We sell handling units from a catalogue to builders of panel and wafer process machines and to their pilot labs.
They ask for a single-arm clean-room robot that moves substrates between cassettes and process stations.

1. 120 robots a year, at a works cost of at most €12,000 without the control cabinet.
2. Payload 5 kg, forks and sheet together, rated at the fork mounts.
3. Customers bring two forks, 492 mm apart. Each has four M6 threads on 33 × 64 mm and, 27.5 and 53.5 mm behind their centre, an 8 mm cross key and a suction port in its seating face.
4. The sheet moves at least 1,150 mm in a straight line without turning, swings through at least 300° and lifts at least 350 mm.
5. Speeds of 1.6 m/s at mid-reach, 145°/s in the swing and 210 mm/s in the lift, each reached within 0.5 s.
6. Folded and without forks, it turns inside a 750 mm circle.
7. With the lift down, the forks' seat is at most 880 mm above our machine frame.
8. The body, with its connectors, fits 400 × 550 mm. Mass at most 95 kg.
9. The frame offers four M12 holes on 338 × 346 mm, and a 116 mm opening between them to the return air.
10. Repeatability ±0.2 mm.
11. ISO class 5 room. No moving cable or hose outside the covers.
12. On loss of power, neither the lift nor the sheet may drop.
13. Both sides of the hand report suction and the sheet's edge, which may sag 2.5 mm.
14. Our cabinet supplies 200 V servo power and 24 V, 1,000 W in all, vacuum by 8 mm tube and clean air by 6 mm tube.
15. Motors and belts are renewed with the robot bolted down.

Our shop machines, bends, welds and assembles. Regular suppliers cast, mould, extrude, print, grind, coat, cut gears and build electronics.

**Design reasoning**

**What the outstretched arm asks for**

I estimate the moving masses at 11 kg for the carriage, 14.5 for the column, 8 and 6.5 for two arm links and 6 for the hand. With 5 kg of payload the lift carries 51 kg, or 500 N.

At full reach the fork mounts stand 752 mm from the column's axis. The tilting moment is 9.81 × (5 × 0.752 + 6 × 0.640 + 6.5 × 0.488 + 8 × 0.163) = 118 N m. The swing's inertia is then about 8 kg m².

**Folding 1,150 mm of travel into a 750 mm circle**

| Choice | Taken | Alternative | Why it loses |
|---|---|---|---|
| Straight travel | two equal links | one slide on the column | its rail is longer than 1,150 mm and can't turn in the circle |
| Shoulder | 84 mm off the column's axis | on the axis | the shortest usable links, 301 mm, with a 78 mm end radius sweep 758 mm |
| Elbow and wrist | belts from the shoulder | a 200 W servo in each | 1,200 W of motors against 1,000 W, and two more servos and reducers to pay for |
| Lift motor | beside the screw | in line under it | raises everything by about 154 mm; even with 350 mm of lift the forks' seat is at 904 mm |

The links can be 301 to 381 mm long; the upper limit comes from the circle. I take 340 mm. With ±73° at the shoulder the stroke is 4 × 340 × sin 73° = 1,300 mm, and the folded arm turns in 2 × (340 − 84 + 78) = 668 mm. The lift gets 400 mm, which leaves 50 mm to dip under and rise above the outer stations.

**Keeping the sheet square**

A 52-tooth pulley stands still at the shoulder and drives 26 teeth at the elbow. A 30-tooth pulley fixed to the first link at the elbow drives 60 at the wrist. The joints turn 1 : −2 : 1, so the hand doesn't turn. The hand is set off from the wrist by the shoulder's 84 mm, so its middle runs through the column's axis.

The first belt is the arm's tightest part. In a swing at 140 N m I estimate 70 N m at the elbow. That would pull 70 / 0.0414 = 1,690 N, against an estimated 1,840 N for its teeth. It is therefore AT10, 25 mm wide; the second is AT5. The controller caps the swing at 100 N m, where the belt pulls 1,690 × 100 / 140 = 1,207 N.

The elbow turns on a crossed roller bearing with 85 mm between rollers. It takes 50 N m of tilt and the belt's 1.2 kN, which pulls 34.5 mm below its middle. That comes to about 1.2 + 2 × (0.050 + 0.042) / 0.085 = 3.4 kN, against 29.5 kN static.

**What each axis needs and gets**

| Axis | Needed | Drive gives | Load path |
|---|---|---|---|
| Lift | 500 N, and 21 N to accelerate | 1,250 N rated, 4,000 N peak; 210 mm/s at 2,268 rpm | 1.8 kN on a rail block of 17.8 kN |
| Rotation | 8 × 2.53 / 0.5 = 40 N m | 48 N m rated, 100 N m peak, capped by the controller; 2,900 rpm | reducer rated 118 N m |
| Shoulder | 7.6 kg m² × 2.36 / 0.5 = 36 N m | 40 N m rated, 50 N m peak, capped likewise; 2,700 rpm | reducer rated 63 N m |
| Elbow, wrist | share of the shoulder's torque | belts | crossed roller bearings |

Of the shoulder's 7.6 kg m², hand and load make 11 × 0.68² = 5.1 at mid-reach. Rotation and shoulder each have a 200 W servo, a 28 to 42 tooth belt and a hollow 80 : 1 strain wave unit. A planetary gear with 3 arcmin of play would move the forks 0.66 mm at 752 mm, which rules it out.

**Lifting from one side**

A 400 W servo drives a 20 × 10 ball screw through 20 and 36 teeth. Its 1.27 N m brake holds 1.27 × 1.8 × 2π / 0.010 = 1,436 N before losses.

The screw and two size 20 rails stand behind the column. Full forward reach twists the carriage by 118 + 500 × 0.119 = 178 N m, which the blocks take over 78.5 mm. The screw also stands 124 mm to one side, so a diagonal reach away from it loads a block most: (500 × 0.243 + 1.41 × 118) / (2 × 0.0785) = 1.8 kN. The blocks' pitch is short because they, the column and 400 mm of stroke share a 600 mm body.

The 20 mm rail plate alone would tilt about 0.7 mrad at mid-height, or 0.5 mm at the forks. The rear cover is therefore screwed to it and ties it to the side posts; how much tilt remains isn't calculated yet.

**Air, leads and suction**

The column sinks at 210 mm/s and pushes aside 0.0616 m² × 0.21 m/s = 47 m³/h. A 135 m³/h fan in the floor draws that and more down through the frame's opening, so the column needs no rubbing seal.

The leads hang in a conduit loop beside the carriage. They rise through the hollow reducers and the elbow's post, with a slack turn in the column and a coil in the second link. Acetal liners keep them off the spinning bores.

The vacuum valve is open without power, so the sheet stays held while the supply lasts. If the supply fails too, a check valve closes; it is packed with the robot and goes into the 8 mm supply tube just ahead of the union. Each side of the hand has a vacuum switch and a laser head. The laser's 10 mm line is centred 1 mm under the forks' seat and covers 4 mm above it to 6 mm below.

**Pieces at 120 a year**

No piece justifies a mould or die at this volume, so all but the circuit board are cut from stock.

| Pieces | Material | Process | What it asks of the shape |
|---|---|---|---|
| Frame plates, carriage, links, crossbar | 6061-T6 | milled, anodised | rounded pockets; related bores in one set-up |
| Column floor, tube, turntable, hubs | 6061-T6 | turned, then drilled | round pilots |
| Shoulder, elbow, wrist and reducer-input pulleys | 6061-T6 | turned, hobbed, hard anodised | bolted-on flanges where needed |
| Elbow shaft and post | 303 | turned | flanged ends |
| Body covers, connector box | 304, 1.5 mm | laser, folded | plain bends |
| Flat arm covers | 5052-H32 | laser | countersunk screws |
| Liners, conduit saddles | acetal | turned or milled | chamfered or flared mouths on the liners |
| Rotation dog | C45, nickel-plated | milled | foot let into the column floor |

The links have 5 mm walls and roofs, with 15 mm pads for the belt tensioners. Motors, reducers, screw, rails, bearings, belts, the other pulleys, fan, valves, sensors, their leads' sleeves and connectors are bought.

**Building it and getting back in**

1. The rail plate takes rails, bearing block, carriage and screw.
2. Base, posts and lift motor follow, then column and turntable.
3. The first belt is laid round its still pulley in view before the link comes down over it.
4. The second link, its belt and the hand follow. Setting pins fix the arm's phase while the belts are tensioned.

For service, the slack lift belt passes under both pulleys through 17.5 mm deep wells in the base plate. These leave only 2.5 mm of floor. The harness unplugs at the carriage and under the turntable, where its earth leads unscrew, so both motor belts come off over a free end. A door in the column opens to the shoulder motor. A blank cover opposite the shoulder gives access to its belt.

**Check against the brief**

| Target | Verdict |
|---|---|
| 120 a year | met: no process needs a larger lot |
| €12,000 | not costed; belts instead of two servo joints, and no tooling, serve it, but suppliers' prices and shop hours are still to be added up |
| 5 kg at the fork mounts | to be tested: lift, rails and elbow bearing carry it, but the bearings in both reducers must also take 118 N m of tilt, which is to be compared with their makers' moment ratings; long forks add moment |
| Fork interface | met: 492 mm spacing, 33 × 64 holes, 8 mm keyways 27.5 mm and O-ring ports 53.5 mm behind their centre |
| Travel | met: 1,300 mm, 330°, 400 mm |
| Speeds within 0.5 s | to be tested: the shoulder's 36 N m rests on estimated masses and is close to its 40 N m rating, and friction in belts and seals comes on top. So does the inertia of rotors, pulleys and reducer inputs, which the gearing multiplies by up to 120²; it has to be added to the shoulder's and the swing's sums before release |
| 750 mm circle | met: 668 mm |
| Forks' seat 880 mm | met: 800 mm; the ball screw's own brake may add up to 80 mm |
| 400 × 550 mm | met: 365 × 479 mm over screw heads and socket cap |
| 95 kg | to be tested: 85 kg estimated, to which the ball screw's own brake and the taller body must be added |
| Frame holes and opening | met: 13 mm holes on 338 × 346 mm, and a 115.6 mm bore over the 116 mm opening |
| ±0.2 mm | to be tested; 0.01 mm between upper and lower blocks moves the forks about 0.1 mm |
| ISO class 5 | to be tested |
| No moving leads outside | met: the 6 mm of lead between each laser head and the crossbar runs in a 14 mm steel sleeve, which the crossbar's grommet grips and which is pushed down onto the head. With the head set 3 mm lower the gap is 9 mm, and the sleeve still reaches 14 − 9 = 5 mm into the crossbar |
| Loss of power | missed if the lift belt breaks: the brake acts through it, so a broken or removed belt would let the carriage sink. The ball screw must get its own spring brake that also grips when the belt breaks, above the pulley and in a body taller by the brake's height; the brake's type and torque, its seat on the screw and the taller frame and covers have to be worked out. With the belt whole, the lift is held, and the sheet too while the vacuum supply lasts. The check valve in the supply tube keeps the suction if that fails too; how long it holds is to be tested |
| Suction and edge reports | to be tested once throttles are fitted; both sides share one vacuum line, so a leak on one also lowers the other's reading. To tell them apart, each branch needs a throttle between the tee and its switch; it isn't in the model yet, and its bore has to be worked out |
| 200 V, 1,000 W, tubes | met: the axes together need 521 × 0.21 + 40 × 2.53 + 36 × 2.36 = 296 W, which with about 32 W at 24 V leaves 672 W for losses, the drives' own inertia and the ball screw's own brake; unions for 8 and 6 mm tube |
| Service in place | to be tested on the first robot |

The cap on the swing protects two parts. At 140 N m the first arm belt would have only about 9 % in hand, and the rotation reducer's 118 N m rating would be exceeded. The motor's peak could give still more, 2.23 × 1.5 × 80 = 268 N m before losses, so the robot must not run without the cap. At 100 N m, still 2.5 times the 40 N m that the swing needs, the belt has about 52 % in hand. The shoulder's 50 N m cap matters as much, since the same type of motor drives a reducer rated 63 N m there. Both caps have to be set in the cabinet's drives. The model doesn't have the ball screw's own brake and the taller body for it, nor the throttles in the hand's two suction branches, nor the check valve, which sits in the supply tube outside the robot.

design.py (build123d, millimetres) builds the pieces and their assembly, and ends with product, the parts list, where each made piece names the folder of its shop programs. Its other words: bodies: what moves as one, the first standing still; joins: how the copies of a body hold; joints: a tree, each at 0 in the pose drawn; stops: copies that meet at the end of a range; couples: gears, screws, belts and cables; cables: drawn only; order: each copy with the way it comes from, and how far; show: about six seconds of the product at work; stands: false if it is held, hung or bolted down; mounted: what a wall, door or bench holds; yearly: how many are made in a year; spec: the ratings, loads, sizes and flows of such a product; drives: what moves each axis; tools: tool points with their payload; unit: two parts of one bought reducer or screw; tolerances: datums, sizes and fits that matter, by piece. Part 1 of 6:

FILE: design.py
"""Single-arm cleanroom substrate transfer robot: lift, rotation and a belt-coupled reach arm."""

import math
from functools import cache

from build123d import *


# ---------------------------------------------------------------- axes and pose
LINK = 340  # between the centres of each link
SHOULDER_OFF = 84  # shoulder axis from the column's axis
STROKE, OVERRUN = 400, 3.5  # lift, and its free run past each end to the buffers
SWING = 165  # rotation to each side
REACH_ANGLE = 73  # shoulder to each side of the folded arm
TURNED = -5
FIRST_TURN, SECOND_TURN, WRIST_TURN = 270 - REACH_ANGLE, 2 * REACH_ANGLE - 180, -90 - REACH_ANGLE  # each link on the one before, at the end of the stroke
HAND_OFF = (-10, -SHOULDER_OFF)  # crossbar's middle from the wrist: it runs through the column's axis
FIT = 0.04  # taken off a pilot's diameter
CUP_FIT, COLUMN_FIT = 0.12, 0.2  # the same for the wide pilots of the wrist ring and the column
DOWEL_SLOT = 3  # play along the line of a pair of dowels
PRESS = 0.02  # taken off every hole that grips a pin or a bearing's ring
LEAD_IN = 0.5  # chamfer on pilots and seats
# A 5 mm setting pin drops through each joint with the lift down, the column straight, the arm's lids off and the arm at the end of its stroke, where all its tensioners lie open from below
ZERO_HOLE = 5.02
CLOCK_PIN, CLOCK_PIN_L = 3, 10  # dowels that clock the parts between the belts and the hand
CLOCK_SLOT = 2  # their radial play in the narrow faces of shaft, post and hub
MAZE_GAP = 0.5  # running gap of the labyrinths at shoulder, elbow and wrist

# ---------------------------------------------------------------- frame
BODY_W, BODY_H, BODY_CORNER = 360, 600, 33
SKIN_T, SKIN_BEND, SEAM = 1.5, 4.5, 0.5
SKIN_SCREW_Y, SKIN_SCREW_Z, SKIN_HOLE = 10, (70, 305, 540), 5
REAR_SCREW_X, REAR_SCREW_Z = 130, (50, 175, 300, 425, 550)  # the rear cover braces the rail plate against the side posts
BASE_D, BASE_T, BASE_CORNER = 390, 20, 14
FOOT_HOLE, FOOT_AT, JACK_AT = 13, (169, 173), (156, 186)  # M12 holding-down bolts; levelling screws
TOP_W, TOP_T, TOP_BORE = BODY_W - 4, 12, 296
TOP_Z = BODY_H - SKIN_T - TOP_T
UPRIGHT_H, UPRIGHT_T = TOP_Z - BASE_T, 20
RAIL_PLATE_W, RAIL_PLATE_Y = 288, BODY_W / 2 - SKIN_T - UPRIGHT_T
SIDE_POST_W = 50
SIDE_POST_X = (BODY_W - UPRIGHT_T) / 2 - SKIN_T
RAIL_PLATE_SCREW_X, FRAME_DOWEL_X, SIDE_POST_SCREW_Y = (-115, -45, 45, 115), (-133, 133), (-13, 13)
FRAME_DOWEL, BASE_EDGE, RING_EDGE = 10, 1, 1
RING_OD, RING_ID, RING_T, RING_SCREW_R, RING_SCREW_OFF = 342, 289, 6, 162, 6

# ---------------------------------------------------------------- connector box, x and z about its middle
BOX_AT, BOX_W, BOX_H, BOX_D, BOX_BEND = (-46, 148), 140, 230, 69.5, 1.5
NOTCH_W, NOTCH_TOP, NOTCH_R = 146, 142, 8  # the front cover passes over the box
FLANGE_W, FLANGE_TOP, FLANGE_T, FLANGE_FOOT, FLANGE_FOOT_SCREW = 180, 160, 2, 20, (82, 11.5)  # behind the cover
FLANGE_LOW = BASE_T - BOX_AT[1]
EARTH_STUD_AT, LUG_T, LUG_L, LUG_BARREL = (-60, -25), 0.8, 12, 4  # height and depth on the bracket's left leg
BASE_EARTH, TABLE_EARTH, TURNTABLE_EARTH, BAR_EARTH = (-64, -140), (44, -126), (110, -10), (-48, -80)  # bonding screws in bare threads
FLANGE_SCREWS = [(x, z) for x in (-81, 81) for z in (28, 148)]
HATCH, HATCH_Z, TRIM = (120, 102, 12), -48, (1.2, 5)  # opening in the flange; wall and reach of the rubber trim round its edge
PANEL_Z, PANEL_SUNK, PANEL_PLAY, PANEL_TAB = (-100, 6), 2, 1, 12  # the bracket inside the box carries every connector
PANEL_TAB_Z, BOX_LOCKS = (-75, -20), ((-88, -50), (-8, -50))  # its tabs; height and depth of the two screws in the box's right wall
TONGUE, TONGUE_Z, TONGUE_PLAY, OPENING_PLAY = (12, 5), 85, 0.7, 1.5  # two tongues steady the box in the flange; its openings clear the connectors
BOARD_W, BOARD_H, BOARD_T, BOARD_Z, BOARD_PITCH, STANDOFF_L = 116, 92, 1.6, 54, (106, 82), 10
SOCKET_AT, SOCKET_THREAD, SOCKET_D, SOCKET_LUGS = (-41, -20), 32, 38, (41, 3)
UNIONS = {6: ((13, -24), 12, 14), 8: ((44, -24), 16, 19)}  # tube: place, thread, across flats
D_SUBS = {37: ((-20, -84), 63.5), 25: ((22, -60), 47)}  # poles: place, screw pitch of the D-sub shell
D_SUB_CUT, D_SUB_SHELL = (2.8, 11.4), (5.75, 10.7)  # front-mount cut-out and rear shell of MIL-DTL-24308: shorter than the screw pitch by, height
D_SUB_FLANGE = (6, 12.5)  # longer than the screw pitch by, height

# ---------------------------------------------------------------- toothed belts
# ISO 17396 forms: pitch, cords over the tooth's root, back over the cords, the tooth's height and its width at the tip
AT5, AT10 = dict(pitch=5, cord=0.6, back=0.9, height=1.2, tip=2.5), dict(pitch=10, cord=0.9, back=1.1, height=2.5, tip=5)
FLANK = 25  # the grooves have the teeth's own form, so the teeth bear on the groove's floor and have no play
LIFT_BELT_W, MOTOR_BELT_W, ARM_BELT_W, PULLEY_HUB, PULLEY_RIM = 16, 10, 25, 8, 1.5
LIFT_TEETH, GEAR_TEETH, SECOND_TEETH = (20, 36), (28, 42), (30, 60)  # AT5
FIRST_TEETH = (52, 26)  # AT10: with the arm out, this belt carries the rotation drive's peak
LIFT_CENTRES, GEAR_CENTRES = 229.65, 122  # belts of 600 and 420
ARM_FACE, INPUT_FACE, INPUT_RECESS = ARM_BELT_W + 2, 16, 3
IDLER_X, IDLER_D, SMALL_IDLER_D, IDLER_W, IDLER_SLEEVE = 230, 50, 30, 28, 30  # they run on the toothed side, so no belt is bent backwards
FIRST_IDLER_Y, SECOND_IDLER_Y = 46.2, 39  # take up belts of 1080 and 910
TENSIONER, TENSIONER_SCREW_X, TENSIONER_TRAVEL = (80, 30, 12), 32, 16
FIXED_FLANGE, ELBOW_FLANGE = (170, 136, 147), (88, 58, 67)  # outside, bore, screw circle

# ---------------------------------------------------------------- servo motors with 60 flange
MOTOR_W, MOTOR_SPIGOT, MOTOR_PCD, MOTOR_SHAFT, MOTOR_FLANGE, ENCODER_L = 60, 50, 70, 14, 8, 18
LIFT_MOTOR_L, GEAR_MOTOR_L, MOTOR_PULLEY_Z = 126, 70, 5
MOTOR_PLATE, MOTOR_SLOTS, MOTOR_TRAVEL = (100, 64, 8), (84, 40), 6
SHORT_SPACER, LONG_SPACER, LIFT_PULLEY_Z = 25, 30, 4
LIFT_BELT_Z, MOTOR_BELT_Z = (z + PULLEY_HUB + PULLEY_RIM + width / 2 + 1 for z, width in ((LIFT_PULLEY_Z, LIFT_BELT_W), (MOTOR_PULLEY_Z, MOTOR_BELT_W)))

# ---------------------------------------------------------------- lift
RAIL_X, RAIL_L, RAIL_Z, RAIL_PITCH, RAIL_HOLES, RAIL_SEAT = 70, 580, 304, 60, 10, (24, 2)
RAIL_W, RAIL_H, RAIL_SINK, GUIDE_H = 20, 17.5, 8.5, 30  # size 20 profile rail
BLOCK_Z, BLOCK_W, BLOCK_HOLES = (66, 144.5), 44, (32, 36)
BLOCK_POCKET, BLOCK_POCKET_Y, ENCODER_POCKET = (50, 34, 9), 144.5, (86, 10)  # room while the buffers give
BELT_WELLS, BELT_WELL_DEPTH = ((50, 36), (74, 50)), 17.5  # width and run of the wells in which the slack belt passes under the motor's and the screw's pulley
RAIL_Y = RAIL_PLATE_Y + RAIL_SEAT[1]
SLIDER_W, SLIDER_T, SLIDER_Z, SLIDER_GROOVE, SLIDER_STEP = 184, 20, (38.5, 170), 2, 2
SLIDER_Y = RAIL_Y - GUIDE_H - SLIDER_T
TABLE_Z, TABLE_T, TABLE_SCREW_X = 133, 25, (-70, -24, 24, 70)
TABLE_TOP = TABLE_Z + TABLE_T
CHEEK_X, CHEEK_T, CHEEK_FOOT, CHEEK_SCREW_Z, CHEEK_SCREW_Y = 70, 16, 42, (66, 105), (42, 80)
SCREW_AT, SCREW_Z, SCREW_D, SCREW_LEAD, SCREW_THREAD = (-124, 119), 88, 20, 10, 495
NUT_D, NUT_PCD, NUT_FLANGE, NUT_HOLES = 36, 47, 10, (45, 90, 135, 225, 270, 315)
NUT_FLOAT = 0.8  # the nut finds the screw's line with the carriage down, and is then tightened; the screw's upper end is free
JOURNAL, SCREW_BEARING, COLLAR_L, SCREW_END, SCREW_KEY = 15, (32, 9), 10, (12, 39, 66), (4, 4, 16)
PILLOW_W, PILLOW_H, PILLOW_SCREWS, CAP_T, CAP_SCREWS, CAP_NIP = 46, 25, (24, 13), 5, 34, 0.4
LOW_BUFFER, LOW_BUFFERS_AT = (30, SLIDER_Z[0] - OVERRUN - BASE_T), [(s * 22, SLIDER_Y + (SLIDER_T + SLIDER_STEP) / 2) for s in (-1, 1)]  # diameter and height
HIGH_BUFFER, HIGH_BUFFER_AT = (40, TOP_Z - TABLE_TOP - STROKE - OVERRUN), (-150, 68)
CELL, CELL_HOLDER, CELL_AT, CELL_SCREW_Y = (14.3, 50.3), (17, 57, 12), (168, -62), 15  # size AA
# The fan draws off more air than the sinking column pushes aside, and blows it down through an opening in the machine's frame
FAN_W, FAN_T, FAN_BORE, FAN_HUB, FAN_SCREWS = 120, 25, 115.6, 42, 105
GUARD_T, GUARD_SLOT, GUARD_RIB, GUARD_RINGS = 1, 6, 1.5, 5  # finger guards under and over the fan
FAN_Z = BASE_T + GUARD_T
VACUUM_X, RELEASE_X, VALVE_Y, FILTER_Y, BASE_TEE_Y = 142, 104, -125, -77, -30  # two rows of a valve and a filter each, which meet at a tee
AIR_UNIT, AIR_UNIT_SCREWS, TEE_LUG = (20, 30, 14), 23, 10

# ---------------------------------------------------------------- harness
LEAD_D = {"rotation power": 7, "shoulder power": 7, "tube": 6, "rotation encoder": 5, "shoulder encoder": 5, "hand": 4, "arm tube": 4, "earth": 3,
          "cell": 3, "vacuum valve": 3, "release valve": 3, "vacuum": 6, "release": 6}
# Behind the flange the leads run one above the other, in a duct that a guard parts from the carriage
DUCT_Z = {"rotation power": 127, "shoulder power": 117, "hand": 108, "rotation encoder": 100, "shoulder encoder": 92, "earth": 85,
          "cell": 80, "vacuum valve": 75, "release valve": 70, "vacuum": 63, "release": 55}
DUCT_GUARD, DUCT_NOTCH, DUCT_T = ((-70, 30), (124, 172)), (80, 83), 3  # corners; the air tubes pass through the notch
DUCT_SCREWS, DUCT_STANDOFF = [(x, z) for x in (-55, 26) for z in (37, 164)], (7.1, 14)
DUCT_Y = SKIN_T + DUCT_STANDOFF[1] - BODY_W / 2
LEAD_CLAMP, LEAD_CLAMP_AT, LEAD_CLAMP_SCREWS, LEAD_NIP = (14, 98, 9), (56, 91), 88, 0.9  # it presses each lead to this share of its diameter
# Rubber-lined P-clips, each a size under its bundle, grip the leads on both sides of every joint
CORNER_CLIP, HARNESS_CLIP, RISER_CLIP, CABLE_CLIP = 15, 16, 13, 7
CLIP_ARM = {CORNER_CLIP: 14.5, HARNESS_CLIP: 14.5, RISER_CLIP: 14, CABLE_CLIP: 12}  # from the bundle's axis to the screw
CLIP_W, CLIP_T, CLIP_LINER, CLIP_RIM, CLIP_LEGS = 12, 0.8, 1.5, 1.2, 1.8
CORNER_CLIP_AT, SIDE_CLIP_AT, RAIL_CLIP_Z, HANGER_CLIP_Y, RISER_CLIP_AT = (155, -120), (147, 62), 372, -64, (68, -47)  # the last is radius and angle
TURNTABLE_LANE, TURNTABLE_CLIP_Y, LINK_CLIP_AT, BAR_CLIP_AT = 80, (45, -70), (200, -6), (-10, -35)
HARNESS_POST_M, HARNESS_POST_L, HARNESS_POST_AF, HARNESS_POST_STUD, HARNESS_POST_DEPTH = 5, 50, 8, 8, 10  # thread, length, across flats, stud, female thread
CONDUIT_D, LOOP_R, LOOP_FOOT, ARCH_R = 28.5, 86, 25, 28  # corrugated conduit NW23: the leads fill two fifths of its bore
SADDLE, SADDLE_SCREWS, SADDLE_NIP, FIXED_SADDLE, MOVING_SADDLE_Y = (50, 33, 18), 38, 0.6, (120, 330), -28
LOOP_POCKET, LOOP_POCKET_AT = (40, 100, 15), (116, 58)  # the loop's foot dips into the base plate
CLAMP_Z = LOOP_FOOT + LOOP_R + SADDLE[2] / 2
ARCH_Z = CLAMP_Z + SADDLE[2] / 2 + ARCH_R
HANGER_Y, HANGER_Z, HANGER_T, HANGER_SCREW_Y = (-146, -76, 42), (104, 140, 160), 6, (-15, 27)  # holds the harness's arch well under the turning column
# The harness parts at the carriage, under the turntable and in the crossbar, so that every belt comes off over a free end
COUPLINGS = {"Power": (11, 11), "Encoder": (13, 11), "Hand": (9, 7)}  # width and height of the keyed plugs
COUPLING_Z, COUPLING_L, COUPLING_FOOT, COUPLING_SCREW = 8, (20, 12), (8, 2.5), 24  # axis over the foot; socket and plug; screw behind the mating face
HANGER_PLUG_Y = {"shoulder power": -95, "tube": -109, "shoulder encoder": -124, "hand": -138}
TURNTABLE_PLUG_X, TURNTABLE_PLUG_Y, BAR_PLUG_AT = {"tube": 72, "hand": 88}, -25, (-14, -82)
SPIRAL_R, SPIRAL_Z, SPIRAL_ANGLES = 110, (285, 20), range(-225, 45, 45)  # slack in the column, which takes up the rotation: its start and its rise at each step
COIL_R, COIL_AT, COIL_TURNS, COIL_PITCH = 30, (125, 38), 2, 11  # slack in the second link, which takes up the elbow's turn

# ---------------------------------------------------------------- hollow strain wave units
GEAR_RATIO = 80
GEAR_25 = dict(od=115, flange=9, pcd=102, screw=4, body=90, depth=27.5, out=21, input=33.5, bore=29, shaft=35, out_d=76, out_pcd=57, in_d=42, in_pcd=35.5, in_screw=3)
GEAR_32 = dict(od=147, flange=11, pcd=132, screw=5, body=115, depth=32.5, out=25, input=39.5, bore=36, shaft=44, out_d=97, out_pcd=72, in_d=54, in_pcd=45, in_screw=4)
GEARS = {25: GEAR_25, 32: GEAR_32}
GEAR_SCREWS, GEAR_START, INPUT_SCREWS = 12, 15, 6

# ---------------------------------------------------------------- column
COLUMN_D, TURNTABLE_Z, TURNTABLE_EDGE = 284, 616, 2
COLUMN_BORE, COLUMN_SEAT, COLUMN_SPIGOT, COLUMN_SCREWS, COLUMN_SINK = 271, 272, 14, 8, 0.2
TUBE_D, TUBE_Z = 280, (194, 604)
DOOR_Z, DOOR_OPENING, DOOR_H, DOOR_T, DOOR_ANGLE, DOOR_SCREW = 510, 130, 150, 2, 71, (32, 50)  # service door to the shoulder's motor and belt
FLOOR_Z, FLOOR_WEB, FLOOR_RECESS, FLOOR_BOSS = 190, 12, 240, 110
FLOOR_SEAT = TABLE_TOP + GEAR_32["out"]
TURNTABLE_T = TURNTABLE_Z - TUBE_Z[1] + COLUMN_SPIGOT
BLANK_D, COVER_T, COVER_PLAY, COVER_EDGE = 106, 4, 0.8, 0.5
ACCESS_D = 40  # under the blank cover
SHIELD_T, SHIELD_RIM, SHIELD_SCREW_R, SHIELD_SCREW_ANGLES = 2, 4.5, 80, (0, 180, 230, 310)  # under the first link
STOP_PIN, STOP_PIN_L, STOP_SLEEVE, SHOULDER_STOP_R, STOP_DEPTH = 10, 50, (20, 24), 90, 20
ROTATION_PIN, ROTATION_BUFFER, ROTATION_STOP_AT = 16, (44, 30), (0, -118)
DOG_BASE, DOG_BLADE, DOG_Y, DOG_SCREW_X, DOG_CORNER = (44, 28, 6), (12, 17.5), 114, 14, 5.5
LIFT_ZERO, ROTATION_ZERO = (0, 105), (85, 215)  # setting holes: across and up; radius and angle
SHOULDER_ZERO = 97.5  # the shoulder's runs through a stop lug
LINER_WALL, LINER_LIP, LINER_FLANGE, ROTATION_LINER_L, SHOULDER_LINER_L = 2, 3, 9, 110, 114

# ---------------------------------------------------------------- links, z from each one's underside
SHOULDER_R, ELBOW_R, FIRST_H, SECOND_H, LINK_GAP, LINK_EDGE = 108, 78, 85, 78, 3, 0.8
FIRST_Z = TURNTABLE_Z + LINK_GAP
SECOND_Z = FIRST_Z + FIRST_H + LINK_GAP
SHOULDER_COVER_D, SHOULDER_COVER_PCD, ELBOW_COVER_D, ELBOW_COVER_PCD, COVER_SUNK = 212, 200, 144, 130, 3
WALL, ROOF, PAD, RIM, UNDER_T, ROOM_R, BOSS_R, BOSS_IN = 5, 5, 15, 2, 2.5, 11, 7, 9
FIRST_DECK, SHOULDER_DECK_T, SHOULDER_WELL, FIRST_ROOF_X, FIRST_PAD_END, FIRST_COVER_X = 58, 10, 186, (78, 185), 275, 35
SECOND_FLOOR_T, ELBOW_WELL, SECOND_ROOF_X, SECOND_ROOM_X, SECOND_COVER_X = 10, 118, (80, 185), 44, 41
LUG_W, LUG_Y = 16, 95  # shoulder stop lugs
MAZE_STEP, MAZE_LIP, MAZE_SCREW_PCD = 3, 2.5, 100  # the elbow's labyrinth
ELBOW_ZERO, ZERO_WAY = (67.5, 165), (6.5, 12)  # setting hole: radius and angle on the second link; the pin's way down to it
BRIDGE, BRIDGE_Z, BRIDGE_SCREWS, SEAT_Y = (50, 138, 8), 20, (24, 124), 54
HUB_D, HUB_SPIGOT = 84, 46
ELBOW_BEARING = dict(bore=55, od=120, width=15, rollers=85, inner=65, outer=105, screw=5, sink=5.4)
WRIST_BEARING = dict(bore=35, od=95, width=15, rollers=66, inner=45, outer=83, screw=4, sink=4.4)
RINGS = {"elbow": ELBOW_BEARING, "wrist": WRIST_BEARING}
RING_SCREWS, RING_START, ROLLER_D, ROLLER_ROOM = 8, 22.5, 6, 7
SHAFT_FLANGE, SHAFT_BORE, SHAFT_SPIGOT, ELBOW_PULLEY_PCD, ELBOW_PULLEY_SCREWS, ELBOW_RECESS = 78, 30, 38, 46, 6, (56, 5)
POST_D, POST_BORE, POST_FLANGE, POST_PCD, POST_BEARING = 25, 16, (50, 4), 38, (37, 7)
POST_SHOULDER, POST_FLOAT = 27, 0.3  # the bearing's inner ring floats over this shoulder, so that the elbow bearing alone sets the height
POST_KEY = (8, 5, 20)  # low key DIN 6885-3
POST_SEAT, ELBOW_LINER_BORE, ELBOW_LINER_FLANGE, LINER_PRESS = (17, 12), 13, 24, 0.08  # the liner is pressed into a seat in the post's top
BELT_DROP = TENSIONER[2] + IDLER_SLEEVE / 2  # belt's middle under the tensioner pad
FIRST_BELT_Z = FIRST_Z + FIRST_H - PAD - BELT_DROP
SECOND_BELT_Z = SECOND_Z + SECOND_H - PAD - BELT_DROP
FIXED_PULLEY_Z = TURNTABLE_Z + GEAR_25["flange"]
FIXED_PULLEY_H = FIRST_BELT_Z + ARM_FACE / 2 - FIXED_PULLEY_Z
FIXED_PULLEY_GRIP = 33  # under its screws' heads
POST_PULLEY_Z = SECOND_BELT_Z - ARM_FACE / 2 - PULLEY_RIM - PULLEY_HUB
POST_L = SECOND_BELT_Z + ARM_FACE / 2 + PULLEY_RIM - FIRST_Z - BRIDGE_Z
SHAFT_L = FIRST_Z + FIRST_H - (FIRST_BELT_Z + ARM_FACE / 2 - ELBOW_RECESS[1])

# ---------------------------------------------------------------- wrist and hand
WRIST_RING_D, WRIST_RING_PCD, WRIST_RING_PROUD, WRIST_LIP, WRIST_HUB_D = 142, 126, 5, (103, 2), WRIST_BEARING["od"] - 2 * MAZE_GAP
WRIST_RING_T, WRIST_CUP_D, WRIST_CUP_H, WRIST_SEAT = 8, 112, 27, 17
WRIST_BOSS, WRIST_BORE, WRIST_SPIGOT, WRIST_HUB_PCD, WRIST_HUB_SCREWS, WRIST_HUB_GRIP = 58, 20, 34, 76, 6, 19
WRIST_PILOT, WRIST_ZERO_ANGLE = 7, -22.5
WRIST_TOP, WRIST_RING_SUNK = SECOND_Z + SECOND_H + WRIST_RING_PROUD, WRIST_RING_T - WRIST_RING_PROUD
WRIST_BEARING_Z = WRIST_TOP - WRIST_SEAT
WRIST_HUB_Z = WRIST_BEARING_Z + WRIST_BEARING["width"]
WRIST_PULLEY_H = WRIST_BEARING_Z - (SECOND_BELT_Z - ARM_FACE / 2)
WRIST_PULLEY_GRIP, WRIST_PULLEY_WELL = 28, 76
HAND_Z, BAR_W, BAR_L, BAR_H, LID_T = 812, 144, 616, 50, 3
BAR_WALL, BAR_FLOOR, BAR_ROOM_R = 4, 6, 8.5
LID_SCREWS = [(x, y) for x in (-66, 66) for y in (-301, -150, 0, 150, 301)]
WINDOW_Y, WINDOW, WINDOW_SCREWS, WINDOW_OPENING = 178, (57, 98, 3), (42, 86), (28, 68)
FORK_Y, FORK, FORK_HOLE_X, FORK_HOLE_Y = 246, (278, 96, 12), (-128, -95, 95, 128), (-32, 32)
FORK_RELIEF, FORK_KEYWAY, FORK_KEYWAY_X, FORK_EDGE = (34, 5), (8, 3), 84, 0.5
FORK_SCREWS, FORK_DOWEL, FORK_DOWEL_X, PORT_X, PORT_D, SEAL = (90, 64), 6, 45, 58, 3, (5, 1.5)
BRACKET_T, BRACKET_L, BRACKET_H, BRACKET_FOOT, BRACKET_SCREWS, BRACKET_TRAVEL = 2, 64, 36, 30, (-22, 32), 6
SENSOR_Y, SENSOR_SCREW_Z = 16, (16, 29)
SENSOR_HEAD, SENSOR_HEAD_AT, SENSOR_HEAD_SCREWS = (28, 10, 14), (-28, 186, -13), 20  # under the crossbar, looking along the forks at the sheet's edge
HEAD_BRACKET, HEAD_BRACKET_SCREWS, HEAD_TRAVEL = (36, 20, 22), (22, -13), 6  # width, foot and drop; its upright slots set the head's height and tilt
HEAD_BRACKET_NOTCH = (20, 8)  # a slot about the foot's edge, clear of the tip of the sensor bracket's screw
HEAD_LEAD_X, LEAD_HOLE, GROMMET_ROOM = -10, 6, 12
GROMMET_BORE, GROMMET_OD, GROMMET_LIP, GROMMET_PANEL = 4, 9, 1.5, 1.5
LEAD_SLEEVE = (3.4, 4.2, 14)  # bore, outside and length: it stands on the sensor head, and reaches into the crossbar even at the head's lowest setting
TEE_AT, STRIP_AT, STRIP_SCREWS = (30, -68), (-35, 0), 50

# ---------------------------------------------------------------- threads and screw heads
THREAD = {3: 0.5, 4: 0.7, 5: 0.8, 6: 1, 8: 1.25}
CLEAR = {3: 3.4, 4: 4.5, 5: 5.5, 6: 6.6, 8: 9}
HEAD = {3: 5.5, 4: 7, 5: 8.5, 6: 10, 8: 13}
SPOT = {3: 6.5, 4: 8, 5: 9.5, 6: 11, 8: 14}
KEY = {3: 2.5, 4: 3, 5: 4, 6: 5, 8: 6}
WASHER = {5: (5.3, 10, 1), 6: (6.4, 12, 1.6)}  # ISO 7089
STANDS_OUT = {12: (4, 1.5), 14: (5, 2), 25: (8, 1.9)}  # shaft: width of its DIN 6885 key, and how far that stands out
CONE = 2.24  # head of ISO 10642, times the thread
UP, DOWN = (Align.CENTER, Align.CENTER, Align.MIN), (Align.CENTER, Align.CENTER, Align.MAX)
OVER = Rot(180, 0, 0)
FACING = {"+x": Rot(0, 90, 0), "-x": Rot(0, -90, 0), "+y": Rot(-90, 0, 0), "-y": Rot(90, 0, 0), "+z": Rot(0, 0, 0), "-z": OVER}


# ================================================================ patterns and features
def polar(radius, angle):
    return radius * math.cos(math.radians(angle)), radius * math.sin(math.radians(angle))


def circle_of(pcd, count, start=0, about=(0, 0)):
    return [(about[0] + x, about[1] + y) for x, y in (polar(pcd / 2, start + 360 * k / count) for k in range(count))]


def grid_of(across, along, about=(0, 0)):
    return [(about[0] + i * across / 2, about[1] + j * along / 2) for i in (-1, 1) for j in (-1, 1)]


def quarters(point):
    return grid_of(2 * point[0], 2 * point[1])


def on(points, z, facing="+z"):
    """Places on a level face; their own z looks out of it."""
    return [Pos(x, y, z) * FACING[facing] for x, y in points]


def round_column(radius, z):
    return [Rot(0, 0, 360 * (k + 0.5) / COLUMN_SCREWS) * Pos(radius, 0, z) * FACING["+x"] for k in range(COLUMN_SCREWS)]


def round_door(radius, z=0):
    return [Rot(0, 0, i * DOOR_SCREW[0]) * Pos(radius, 0, z + j * DOOR_SCREW[1]) * FACING["+x"] for i in (-1, 1) for j in (-1, 1)]


def drilled(places, d, depth):
    with Locations(*places):
        Cylinder(d / 2, depth, align=DOWN, mode=Mode.SUBTRACT)


def tapped(places, d, depth):
    """A blind thread, drilled two pitches deeper."""
    drilled(places, d, depth)
    drilled(places, round(d - THREAD[d], 1), depth + 2 * THREAD[d])


def reamed(places, d, depth):
    """A blind hole for a pin, with its pilot a little deeper."""
    drilled(places, d, depth)
    drilled(places, round(d - 0.2, 1), depth + 1)


def dowel_seats(places, d, depth):
    """A reamed hole for the first dowel of a pair, and a slot along x for the second."""
    drilled(places[:1], d, depth)
    with BuildSketch(Plane(places[1])) as slot:
        SlotCenterToCenter(DOWEL_SLOT, d)
    extrude(slot.sketch, -depth, mode=Mode.SUBTRACT)


def counterbored(places, d, depth, sink):
    drilled(places, CLEAR[d], depth)
    drilled(places, SPOT[d], sink)


def countersunk(places, d, depth, deeper=0):
    mouth = CONE * d / 2 + deeper
    drilled(places, CLEAR[d], depth)
    with Locations(*places):
        Cone(CLEAR[d] / 2, mouth, mouth - CLEAR[d] / 2, align=DOWN, mode=Mode.SUBTRACT)


def seat(places, d, depth, lead_in=LEAD_IN):
    """A bore with its lead-in."""
    drilled(places, d, depth)
    with Locations(*places):
        Cone(d / 2, d / 2 + lead_in, lead_in, align=DOWN, mode=Mode.SUBTRACT)


def chamfered(profile):
    """The corners (diameter, z) or (diameter, z, chamfer) of a turned section, as points (radius, z)."""
    corners, points = [Vector(c[0] / 2, c[1]) for c in profile], []
    for k, corner in enumerate(corners):
        size = profile[k][2] if len(profile[k]) > 2 else 0
        ends = [corner + (corners[i % len(corners)] - corner).normalized() * size for i in (k - 1, k + 1)] if size else [corner]
        points += [(p.X, p.Y) for p in ends]
    return points


def turned_section(profile):
    with BuildSketch(Plane.XZ) as section:
        with BuildLine():
            Polyline(*chamfered(profile), close=True)
        make_face()
    return section.sketch


def octagon(width, depth, corner, radius=0):
    with BuildSketch() as plan:
        Rectangle(width, depth)
        chamfer(plan.vertices(), corner)
        if radius:
            fillet(plan.vertices(), radius)
    return plan.sketch


def milled_room(plan, radius):
    """The plan of a pocket with all its inside corners rounded."""
    face = plan.faces()[0]
    return Face(face.outer_wire().offset_2d(-radius).offset_2d(radius))


def pitch_radius(form, teeth):
    return teeth * form["pitch"] / (2 * math.pi)


def tip_d(form, teeth):
    return round(2 * (pitch_radius(form, teeth) - form["cord"]), 2)


def tooth(form, over=0):
    """The corners of a belt's tooth, as (out from its root, along the belt); `over` runs its flanks on past the root."""
    height, tip = form["height"], form["tip"] / 2
    root = tip + (height + over) * math.tan(math.radians(FLANK))
    return [(over, -root), (-height, -tip), (-height, tip), (over, root)]


def grooves(form, teeth, z):
    """The grooves of a pulley, one of them on +x."""
    with BuildSketch(Plane.XY.offset(z)) as cuts:
        with PolarLocations(tip_d(form, teeth) / 2, teeth):
            Polygon(*tooth(form, 0.2)[::-1], align=None)
    return cuts.sketch


# ================================================================ frame
UPRIGHT_SCREWS = [(x, RAIL_PLATE_Y + UPRIGHT_T / 2) for x in RAIL_PLATE_SCREW_X] + [(s * SIDE_POST_X, y) for s in (-1, 1) for y in SIDE_POST_SCREW_Y]
FRAME_DOWELS = [(x, RAIL_PLATE_Y + UPRIGHT_T / 2) for x in FRAME_DOWEL_X]
RING_HALF_SCREWS = [(RING_SCREW_OFF, -RING_SCREW_R), (RING_SCREW_R, 0), (RING_SCREW_OFF, RING_SCREW_R)]
RING_ALL_SCREWS = [(s * x, y) for s in (1, -1) for x, y in RING_HALF_SCREWS]
LIFT_MOTOR_AT = (SCREW_AT[0], SCREW_AT[1] - LIFT_CENTRES)
AIR_SCREWS = [(x, y + s * AIR_UNIT_SCREWS / 2) for x in (VACUUM_X, RELEASE_X) for y in (VALVE_Y, FILTER_Y) for s in (-1, 1)]
BASE_TEE_SCREW = (VACUUM_X + TEE_LUG, BASE_TEE_Y)
RAIL_SCREWS = [(s * RAIL_X, RAIL_Z + RAIL_PITCH * (k - (RAIL_HOLES - 1) / 2)) for s in (-1, 1) for k in range(RAIL_HOLES)]
RAIL_SEAT_X = [x + (RAIL_SEAT[0] - RAIL_W) / 2 for x in (-RAIL_X, RAIL_X)]  # each rail lies against its left shoulder
PILLOW_TOP = SCREW_Z - CAP_NIP
PILLOW_SCREW_AT = grid_of(*PILLOW_SCREWS, about=(SCREW_AT[0], PILLOW_TOP - PILLOW_H / 2))
FIXED_SADDLE_SCREWS = [(FIXED_SADDLE[0] + s * SADDLE_SCREWS / 2, FIXED_SADDLE[1]) for s in (-1, 1)]
FLANGE_FOOT_SCREWS = [(BOX_AT[0] + s * FLANGE_FOOT_SCREW[0], SKIN_T + FLANGE_T + FLANGE_FOOT_SCREW[1] - BODY_W / 2) for s in (-1, 1)]
HARNESS_POSTS = [(x + CLIP_ARM[d], y) for d, (x, y) in ((CORNER_CLIP, CORNER_CLIP_AT), (HARNESS_CLIP, SIDE_CLIP_AT))]
CELL_SCREWS = [(CELL_AT[0], CELL_AT[1] + s * CELL_SCREW_Y) for s in (-1, 1)]
REAR_SCREWS = [(s * REAR_SCREW_X, z) for s in (-1, 1) for z in REAR_SCREW_Z]
FOOT_SINK, TOP_SINK, SINK_6 = 9, 6.5, 6.5


def block_pockets(z):
    """The rails run on into the base plate and the top plate, so that no rail block ends the stroke."""
    with BuildSketch(Plane.XY.offset(z)) as pockets:
        with Locations((-RAIL_X, BLOCK_POCKET_Y), (RAIL_X, BLOCK_POCKET_Y)):
            RectangleRounded(*BLOCK_POCKET[:2], 5)
    return pockets.sketch


def belt_wells(z):
    """Each runs on toward the other pulley: the slack belt is pushed down into it, slid out under its own pulley, and lifted."""
    with BuildSketch(Plane.XY.offset(z)) as wells:
        for (x, y), way, (width, length) in zip((LIFT_MOTOR_AT, SCREW_AT), (1, -1), BELT_WELLS):
            with Locations((x, y + way * length / 2)):
                SlotCenterToCenter(length, width, rotation=90)
    return wells.sketch


def loop_pocket(z):
    with BuildSketch(Plane.XY.offset(z)) as pocket:
        with Locations(LOOP_POCKET_AT):
            RectangleRounded(*LOOP_POCKET[:2], 11)
    return pocket.sketch


def make_base_plate():
    with BuildPart() as plate:
        extrude(octagon(BODY_W, BASE_D, BASE_CORNER), BASE_T)
        chamfer(plate.edges().group_by(Axis.Z)[-1], BASE_EDGE)
        drilled(on([(0, 0)], BASE_T), FAN_BORE, BASE_T)
        extrude(block_pockets(BASE_T), -BLOCK_POCKET[2], mode=Mode.SUBTRACT)
        drilled(on([(0, -GEAR_CENTRES)], BASE_T), *ENCODER_POCKET)
        extrude(belt_wells(BASE_T), -BELT_WELL_DEPTH, mode=Mode.SUBTRACT)
        extrude(loop_pocket(BASE_T), -LOOP_POCKET[2], mode=Mode.SUBTRACT)
        seat(on(quarters(FOOT_AT), BASE_T), FOOT_HOLE, BASE_T, BASE_EDGE)
        drilled(on(quarters(JACK_AT), BASE_T), 8, BASE_T)
        counterbored(on(UPRIGHT_SCREWS, 0, "-z"), 8, BASE_T, FOOT_SINK)
        dowel_seats(on(FRAME_DOWELS, BASE_T), FRAME_DOWEL, BASE_T)
        tapped(on(grid_of(*MOTOR_SLOTS, about=LIFT_MOTOR_AT), BASE_T), 6, 14)
        tapped(on(LOW_BUFFERS_AT, BASE_T), 8, 13)
        tapped(on(grid_of(FAN_SCREWS, FAN_SCREWS) + AIR_SCREWS + [BASE_EARTH], BASE_T), 4, 12)
        tapped(on(FLANGE_FOOT_SCREWS + HARNESS_POSTS, BASE_T), 5, 10)
        tapped(on(CELL_SCREWS + [BASE_TEE_SCREW], BASE_T), 3, 8)
    return plate.part


def make_rail_plate():
    """Lies with its rail face up: x across, y up the robot from the base plate."""
    up = lambda points: [(x, z - BASE_T) for x, z in points]
    with BuildPart() as plate:
        Box(RAIL_PLATE_W, UPRIGHT_H, UPRIGHT_T, align=(Align.CENTER, Align.MIN, Align.MAX))
        with Locations(*[(x, 0, 0) for x in RAIL_SEAT_X]):
            Box(RAIL_SEAT[0], UPRIGHT_H, RAIL_SEAT[1], align=(Align.CENTER, Align.MIN, Align.MAX), mode=Mode.SUBTRACT)
        tapped(on(up(RAIL_SCREWS), -RAIL_SEAT[1]), 5, 13)
        tapped(on(up(FIXED_SADDLE_SCREWS + [(FIXED_SADDLE[0] + CLIP_ARM[HARNESS_CLIP], RAIL_CLIP_Z)]), 0), 5, 13)
        drilled(on(up([LIFT_ZERO]), 0), ZERO_HOLE, UPRIGHT_T)
        counterbored(on(up(PILLOW_SCREW_AT), -UPRIGHT_T, "-z"), 6, UPRIGHT_T, SINK_6)
        tapped(on(up(REAR_SCREWS), -UPRIGHT_T, "-z"), 4, 9)
        for y, facing, thread in ((0, "-y", 8), (UPRIGHT_H, "+y", 6)):
            tapped(on([(x, y) for x in RAIL_PLATE_SCREW_X], -UPRIGHT_T / 2, facing), thread, 17)
            reamed(on([(x, y) for x in FRAME_DOWEL_X], -UPRIGHT_T / 2, facing), FRAME_DOWEL - PRESS, 14)
    return plate.part


def make_side_post():
    with BuildPart() as post:
        Box(UPRIGHT_T, SIDE_POST_W, UPRIGHT_H, align=UP)
        tapped(on([(0, y) for y in SIDE_POST_SCREW_Y], 0, "-z"), 8, 17)
        tapped(on([(0, y) for y in SIDE_POST_SCREW_Y], UPRIGHT_H), 6, 17)
        for z in SKIN_SCREW_Z:
            tapped(on([(UPRIGHT_T / 2, s * SKIN_SCREW_Y) for s in (-1, 1)], z - BASE_T, "+x"), 4, 9)
    return post.part


def make_top_plate():
    with BuildPart() as plate:
        extrude(octagon(TOP_W, TOP_W, BODY_CORNER - 1), TOP_T)
        drilled(on([(0, 0)], TOP_T), TOP_BORE, TOP_T)
        extrude(block_pockets(0), BLOCK_POCKET[2], mode=Mode.SUBTRACT)
        counterbored(on(UPRIGHT_SCREWS, TOP_T), 6, TOP_T, TOP_SINK)
        dowel_seats(on(FRAME_DOWELS, TOP_T), FRAME_DOWEL, TOP_T)
        drilled(on(RING_ALL_SCREWS, TOP_T), 4, TOP_T)
        drilled(on([HIGH_BUFFER_AT], TOP_T), 8, TOP_T)
    return plate.part


def make_top_cover():
    """The front or the rear half. It lies between the side covers, so that these lift over the holding-down bolts when the column is up."""
    with BuildPart() as cover:
        extrude(octagon(TOP_W, TOP_W, BODY_CORNER - 1, SKIN_BEND), SKIN_T)
        drilled(on([(0, 0)], SKIN_T), TOP_BORE, SKIN_T)
        drilled(on(RING_ALL_SCREWS, SKIN_T), CLEAR[4], SKIN_T)
        split(bisect_by=Plane.XZ.offset(SEAM / 2))
    return cover.part


def make_column_ring_half():
    """One half of the ring that narrows the gap round the column."""
    with BuildPart() as ring:
        revolve(turned_section([(RING_ID, 0), (RING_OD, 0), (RING_OD, RING_T, RING_EDGE), (RING_ID, RING_T, RING_EDGE)]), Axis.Z)
        split(bisect_by=Plane.YZ.offset(SEAM / 4))
        countersunk(on(RING_HALF_SCREWS, RING_T), 4, RING_T)
    return ring.part


SKIN_Z, SKIN_H = BASE_T + SEAM / 2, BODY_H - BASE_T - SEAM / 2


def skin_section():
    with BuildSketch() as section:
        add(octagon(BODY_W, BODY_W, BODY_CORNER, SKIN_BEND + SKIN_T))
        offset(amount=-SKIN_T, mode=Mode.SUBTRACT)
        split(bisect_by=Plane.XZ.offset(SEAM / 2))
    return section.sketch


def skin_screws(sides):
    return [Pos(s * BODY_W / 2, y * SKIN_SCREW_Y, z) * FACING["+x" if s > 0 else "-x"] for y in sides for s in (-1, 1) for z in SKIN_SCREW_Z]


def on_front(points, y=-BODY_W / 2, facing="-y"):
    """Places in front of the robot, from points about the middle of the connector box."""
    return [Pos(BOX_AT[0] + x, y, BOX_AT[1] + z) * FACING[facing] for x, z in points]


BOARD_SCREWS = grid_of(*BOARD_PITCH, about=(0, BOARD_Z))
CLINCH_HOLE, STANDOFF_HOLE = 5.4, 4.2


def side_cover():
    with BuildPart() as cover:
        extrude(skin_section(), SKIN_H)
        drilled([Pos(0, 0, -SKIN_Z) * p for p in skin_screws([-1])], SKIN_HOLE, SKIN_T)
    return cover.part


def make_rear_cover():
    with BuildPart() as cover:
        add(side_cover())
        drilled([Pos(x, -BODY_W / 2, z - SKIN_Z) * FACING["-y"] for x, z in REAR_SCREWS], SKIN_HOLE, SKIN_T)
    return cover.part


def make_front_cover():
    lower = Pos(0, 0, -SKIN_Z)
    with BuildPart() as cover:
        add(side_cover())
        drilled([lower * p for p in on_front(FLANGE_SCREWS)], CLEAR[4], SKIN_T)
        with BuildSketch(Plane(lower * on_front([(0, 0)])[0])):
            RectangleRounded(NOTCH_W, 2 * NOTCH_TOP, NOTCH_R)
        extrude(amount=-SKIN_T, mode=Mode.SUBTRACT)
    return cover.part


def box_channel(width, plane, sunk=0):
    """The section across a face of the connector box or its bracket, and two of its walls."""
    with BuildSketch(plane) as section:
        for inset, mode in ((0, Mode.ADD), (SKIN_T, Mode.SUBTRACT)):
            with Locations((0, -BOX_D)):
                RectangleRounded(width - 2 * inset, 2 * (BOX_D - sunk - inset), BOX_BEND + SKIN_T - inset, mode=mode)
        with Locations((0, -2 * BOX_D)):
            Rectangle(width, 2 * BOX_D, mode=Mode.SUBTRACT)
    return section.sketch


PANEL_W, PANEL_X = BOX_W - 2 * SKIN_T - PANEL_PLAY, PANEL_PLAY / 2  # the bracket's right leg lies against the box's wall
TONGUES = [(s * (BOX_W - SKIN_T) / 2, TONGUE_Z) for s in (-1, 1)]
PANEL_TABS = [(PANEL_X + s * (PANEL_W - SKIN_T) / 2, z) for s in (-1, 1) for z in PANEL_TAB_Z]
STUD_SEAT = Pos(PANEL_X - PANEL_W / 2, *EARTH_STUD_AT) * FACING["-x"]


def box_locks(inset=0):
    return [Pos(BOX_W / 2 - inset, *at) * FACING["+x"] for at in BOX_LOCKS]


def make_connector_box():
    """A tray with its face on z = 0 and its walls below; the corners are welded edge to edge. No lead goes to it: it slides off over the connectors, and lays the board and its plugs open."""
    bend = BOX_BEND + SKIN_T
    with BuildPart() as box:
        extrude(box_channel(BOX_W, Plane.XZ), BOX_H / 2 - bend, both=True)
        extrude(box_channel(BOX_H, Plane.YZ), BOX_W / 2 - bend, both=True)
        with Locations(*[(s * (BOX_W - SKIN_T) / 2, 0, -bend) for s in (-1, 1)]):
            Box(SKIN_T, BOX_H - 2 * SKIN_T - SEAM, BOX_D - bend, align=DOWN)
        with Locations(*[(0, s * (BOX_H - SKIN_T) / 2, -bend) for s in (-1, 1)]):
            Box(BOX_W - 2 * SKIN_T - SEAM, SKIN_T, BOX_D - bend, align=DOWN)
        with Locations(*on(TONGUES, -BOX_D)):
            Box(SKIN_T, *TONGUE, align=DOWN)
        drilled(box_locks(), CLEAR[4], SKIN_T)
        with BuildSketch():
            with Locations(SOCKET_AT):
                Circle((SOCKET_D + OPENING_PLAY + 1) / 2)
                SlotOverall(SOCKET_LUGS[0] + 2 * OPENING_PLAY, SOCKET_LUGS[1] + OPENING_PLAY)
            for at, _, across in UNIONS.values():
                with Locations(at):
                    Circle(round(across / math.cos(math.pi / 6) + OPENING_PLAY, 1) / 2)
            for at, pitch in D_SUBS.values():
                with Locations(at):
                    RectangleRounded(pitch + D_SUB_FLANGE[0] + OPENING_PLAY, D_SUB_FLANGE[1] + OPENING_PLAY, 1.5)
        extrude(amount=-SKIN_T, mode=Mode.SUBTRACT)
    return box.part


def hatch(wider=0):
    with BuildSketch() as opening:
        with Locations((0, HATCH_Z)):
            RectangleRounded(HATCH[0] + 2 * wider, HATCH[1] + 2 * wider, HATCH[2] + wider)
    return opening.sketch


def make_box_flange():
    """Stands on the base plate by its foot, so that the box and its leads stay when the front cover comes off."""
    inner = FLANGE_LOW + FLANGE_T
    with BuildPart() as flange:
        with BuildSketch(Plane.YZ) as section:
            Polygon((FLANGE_LOW, -FLANGE_FOOT), (inner, -FLANGE_FOOT), (inner, 0), (FLANGE_TOP, 0), (FLANGE_TOP, FLANGE_T), (FLANGE_LOW, FLANGE_T), align=None)
            for corner, radius in (((FLANGE_LOW, FLANGE_T), 2 * FLANGE_T), ((inner, 0), FLANGE_T)):
                fillet(section.vertices().sort_by_distance(corner)[0], radius)
        extrude(amount=FLANGE_W / 2, both=True)
        fillet(flange.edges().filter_by(Axis.Z).group_by(Axis.Y)[-1], 3)
        with BuildSketch():
            add(hatch())
            with Locations(*TONGUES):
                Rectangle(SKIN_T + TONGUE_PLAY, TONGUE[0] + TONGUE_PLAY)
            with Locations(*PANEL_TABS):
                Rectangle(SKIN_T + SEAM, PANEL_TAB + SEAM)
        extrude(amount=FLANGE_T, mode=Mode.SUBTRACT)
        drilled(on([(s * FLANGE_FOOT_SCREW[0], inner) for s in (-1, 1)], -FLANGE_FOOT_SCREW[1], "+y"), CLEAR[6], FLANGE_T)  # wide, to set it against the cover
        drilled(on(FLANGE_SCREWS, FLANGE_T), CLINCH_HOLE, FLANGE_T)
        drilled(on(BOARD_SCREWS, FLANGE_T), STANDOFF_HOLE, FLANGE_T)
        drilled(on([(x - BOX_AT[0], z - BOX_AT[1]) for x, z in DUCT_SCREWS], FLANGE_T), DUCT_STANDOFF[0], FLANGE_T)
    return flange.part

def make_box_bracket():
    """A channel over the hatch, just behind the box's face. It carries the connectors and the earth stud; its tabs are welded in the flange's slots, from behind."""
    with BuildPart() as bracket:
        extrude(box_channel(PANEL_W, Plane.XZ.shift_origin((PANEL_X, 0, 0)).offset(-PANEL_Z[1]), PANEL_SUNK), PANEL_Z[1] - PANEL_Z[0])
        with Locations(*on(PANEL_TABS, -BOX_D)):
            Box(SKIN_T, PANEL_TAB, FLANGE_T, align=DOWN)
        drilled(box_locks(SKIN_T), CLINCH_HOLE, SKIN_T)
        drilled([STUD_SEAT], 4, SKIN_T)
        drilled(on([SOCKET_AT], -PANEL_SUNK), SOCKET_THREAD + 0.5, SKIN_T)
        for at, thread, _ in UNIONS.values():
            drilled(on([at], -PANEL_SUNK), thread + 0.5, SKIN_T)
        for at, pitch in D_SUBS.values():
            with BuildSketch(Plane.XY.offset(-PANEL_SUNK)):
                with Locations(at):
                    RectangleRounded(pitch - D_SUB_CUT[0], D_SUB_CUT[1], 2)
                    SlotCenterToCenter(pitch, 3.2)
            extrude(amount=-SKIN_T, mode=Mode.SUBTRACT)
    return bracket.part


LEAD_CLAMP_HOLES = [(LEAD_CLAMP_AT[0], LEAD_CLAMP_AT[1] + s * LEAD_CLAMP_SCREWS / 2) for s in (-1, 1)]


def make_harness_guard():
    """Stands between the leads and the carriage's nose, on standoffs in the flange. Lies with the carriage's side down: x across, y is the height."""
    (left, low), (right, high) = DUCT_GUARD
    with BuildPart() as guard:
        with BuildSketch() as plan:
            Polygon((left, low), (DUCT_NOTCH[0], low), DUCT_NOTCH, (right, DUCT_NOTCH[1]), (right, high), (left, high), align=None)
            fillet(plan.vertices(), 6)
        extrude(amount=DUCT_T)
        countersunk(on(DUCT_SCREWS, 0, "-z"), 4, DUCT_T)
        drilled(on(LEAD_CLAMP_HOLES, DUCT_T), 3, DUCT_T)
    return guard.part


LEAD_SEATS = [(z - LEAD_CLAMP_AT[1], LEAD_D[name] + 0.5, round(LEAD_NIP * LEAD_D[name], 1)) for name, z in DUCT_Z.items()]  # place, width, depth


def make_lead_clamp():
    """Presses each lead onto the guard, at z = 0, in a groove of its own."""
    with BuildPart() as clamp:
        with BuildSketch():
            RectangleRounded(*LEAD_CLAMP[:2], 2)
        extrude(amount=LEAD_CLAMP[2])
        for y, width, depth in LEAD_SEATS:
            with Locations((0, y, 0)):
                Box(LEAD_CLAMP[0], width, depth, align=UP, mode=Mode.SUBTRACT)
        drilled(on([(0, s * LEAD_CLAMP_SCREWS / 2) for s in (-1, 1)], LEAD_CLAMP[2]), CLEAR[3], LEAD_CLAMP[2])
    return clamp.part


def make_junction_board():
    with BuildPart() as board:
        with BuildSketch():
            Rectangle(BOARD_W, BOARD_H)
        extrude(amount=BOARD_T)
        drilled(on(grid_of(*BOARD_PITCH), BOARD_T), 3.2, BOARD_T)
    return board.part


# ================================================================ lift
PILLOW_BACK = RAIL_PLATE_Y - SCREW_AT[1]
CAP_BORE, PILLOW_SEAT = SCREW_BEARING[0] - 5, 2 * SCREW_BEARING[1] - CAP_NIP


def make_bearing_block():
    """Holds the ball screw's pair of angular contact bearings; the cap nips their outer rings."""
    with BuildPart() as block:
        with Locations((0, -PILLOW_W / 2, 0)):
            Box(PILLOW_W, PILLOW_W / 2 + PILLOW_BACK, PILLOW_H, align=(Align.CENTER, Align.MIN, Align.MAX))
        seat(on([(0, 0)], 0), SCREW_BEARING[0], PILLOW_SEAT)
        drilled(on([(0, 0)], 0), CAP_BORE, PILLOW_H)
        tapped(on(grid_of(CAP_SCREWS, CAP_SCREWS), 0), 4, 9)
        tapped([Pos(x, PILLOW_BACK, z) * FACING["+y"] for x, z in grid_of(*PILLOW_SCREWS, about=(0, -PILLOW_H / 2))], 6, 14)
    return block.part


def make_bearing_cap():
    with BuildPart() as cap:
        with BuildSketch():
            RectangleRounded(PILLOW_W, PILLOW_W, 3)
        extrude(amount=CAP_T)
        drilled(on([(0, 0)], CAP_T), CAP_BORE, CAP_T)
        drilled(on(grid_of(CAP_SCREWS, CAP_SCREWS), CAP_T), CLEAR[4], CAP_T)
    return cap.part


BEARING_COLLAR = [(JOURNAL + 0.1, 0, 0.3), (20, 0, 0.3), (20, COLLAR_L, 0.3), (JOURNAL + 0.1, COLLAR_L, 0.3)]


def make_bearing_collar():
    with BuildPart() as collar:
        revolve(turned_section(BEARING_COLLAR), Axis.Z)
    return collar.part


def make_motor_plate():
    """The motor seats on z = 0; the slots tension its belt."""
    with BuildPart() as plate:
        with BuildSketch():
            RectangleRounded(*MOTOR_PLATE[:2], 5)
            with Locations(*grid_of(*MOTOR_SLOTS)):
                SlotCenterToCenter(MOTOR_TRAVEL, CLEAR[6], rotation=90, mode=Mode.SUBTRACT)
        extrude(amount=MOTOR_PLATE[2])
        seat(on([(0, 0)], 0, "-z"), MOTOR_SPIGOT, MOTOR_PLATE[2])
        drilled(on(circle_of(MOTOR_PCD, 4, 45), 0, "-z"), 5, MOTOR_PLATE[2])
    return plate.part


BLOCK_SCREWS = [p for s in (-1, 1) for z in BLOCK_Z for p in grid_of(*BLOCK_HOLES, about=(s * RAIL_X, z))]
SLIDER_TABLE_SCREWS = [(x, TABLE_Z + TABLE_T / 2) for x in TABLE_SCREW_X]
SLIDER_CHEEK_SCREWS = [(s * CHEEK_X, z) for s in (-1, 1) for z in CHEEK_SCREW_Z]
BLOCK_SINK, SLIDER_GROOVE_W = 5.5, TABLE_T + 0.1
SLIDER_BAND = (BLOCK_W / 2 - RAIL_X, RAIL_X - BLOCK_W / 2 - 1)  # the left blocks lie against it, and the right ones follow their rail


def make_slider():
    """Lies with its front face up: x across, y is the height in the lowered robot."""
    with BuildPart() as slider:
        with Locations((0, SLIDER_Z[0], 0)):
            Box(SLIDER_W, SLIDER_Z[1] - SLIDER_Z[0], SLIDER_T, align=(Align.CENTER, Align.MIN, Align.MAX))
        with Locations((SLIDER_BAND[0], SLIDER_Z[0], -SLIDER_T)):
            Box(SLIDER_BAND[1] - SLIDER_BAND[0], SLIDER_Z[1] - SLIDER_Z[0], SLIDER_STEP, align=(Align.MIN, Align.MIN, Align.MAX))
        with Locations((0, TABLE_Z, 0)):  # the table rests on the groove's lower flank
            Box(SLIDER_W, SLIDER_GROOVE_W, SLIDER_GROOVE, align=(Align.CENTER, Align.MIN, Align.MAX), mode=Mode.SUBTRACT)
        counterbored(on(BLOCK_SCREWS, 0), 5, SLIDER_T, BLOCK_SINK)
        counterbored(on(SLIDER_TABLE_SCREWS + SLIDER_CHEEK_SCREWS, -SLIDER_T - SLIDER_STEP, "-z"), 6, SLIDER_T + SLIDER_STEP, SINK_6 + SLIDER_STEP)
        drilled(on([LIFT_ZERO], 0), ZERO_HOLE, SLIDER_T + SLIDER_STEP)
    return slider.part


TABLE_BACK, TABLE_SIDE = SLIDER_Y + SLIDER_GROOVE, SLIDER_W / 2
TABLE_PLAN = [(TABLE_SIDE, TABLE_BACK), (-TABLE_SIDE - 7, TABLE_BACK), (-TABLE_SIDE - 7, 150), (-154, 150), (-154, 100), (-170, 84), (-170, 48), (-130, 48),
              (-TABLE_SIDE, 25), (-TABLE_SIDE, -30), (-56, -152), (56, -152), (TABLE_SIDE, -30)]
NUT_SCREWS = [(SCREW_AT[0] + x, SCREW_AT[1] + y) for x, y in (polar(NUT_PCD / 2, a) for a in NUT_HOLES)]
TABLE_CHEEK_SCREWS = [(s * CHEEK_X, y) for s in (-1, 1) for y in CHEEK_SCREW_Y]
HANGER_SCREWS = [(y, TABLE_Z + TABLE_T / 2) for y in HANGER_SCREW_Y]
RISER_POST = tuple((Rot(0, 0, RISER_CLIP_AT[1]) * Pos(RISER_CLIP_AT[0], CLIP_ARM[RISER_CLIP])).position)[:2]
TABLE_SINK = 11


def make_carriage_table():
    with BuildPart() as table:
        with BuildSketch() as plan:
            Polygon(*TABLE_PLAN, align=None)
            fillet(plan.vertices(), 6.5)
        extrude(amount=TABLE_T)
        seat(on([(0, 0)], TABLE_T), GEAR_32["body"], TABLE_T)
        seat(on([SCREW_AT], TABLE_T), NUT_D + 2 * NUT_FLOAT, TABLE_T)
        tapped(on(circle_of(GEAR_32["pcd"], GEAR_SCREWS, GEAR_START), TABLE_T), 5, 12)
        tapped(on(NUT_SCREWS, TABLE_T), 5, 13)
        drilled(on([ROTATION_STOP_AT], TABLE_T), ROTATION_PIN - PRESS, TABLE_T)
        drilled(on([polar(*ROTATION_ZERO)], TABLE_T), ZERO_HOLE, TABLE_T)
        tapped(on([TABLE_EARTH], TABLE_T), 4, 8)
        tapped(on([RISER_POST], 0, "-z"), 5, 10)
        counterbored(on(TABLE_CHEEK_SCREWS, TABLE_T), 6, TABLE_T, TABLE_SINK)
        tapped(on(grid_of(*MOTOR_SLOTS, about=(0, -GEAR_CENTRES)), 0, "-z"), 6, 14)
        tapped(on([(x, TABLE_BACK) for x in TABLE_SCREW_X], TABLE_T / 2, "+y"), 6, 16)
        tapped(on([(TABLE_SIDE, y) for y in HANGER_SCREW_Y], TABLE_T / 2, "+x"), 5, 12)
    return table.part
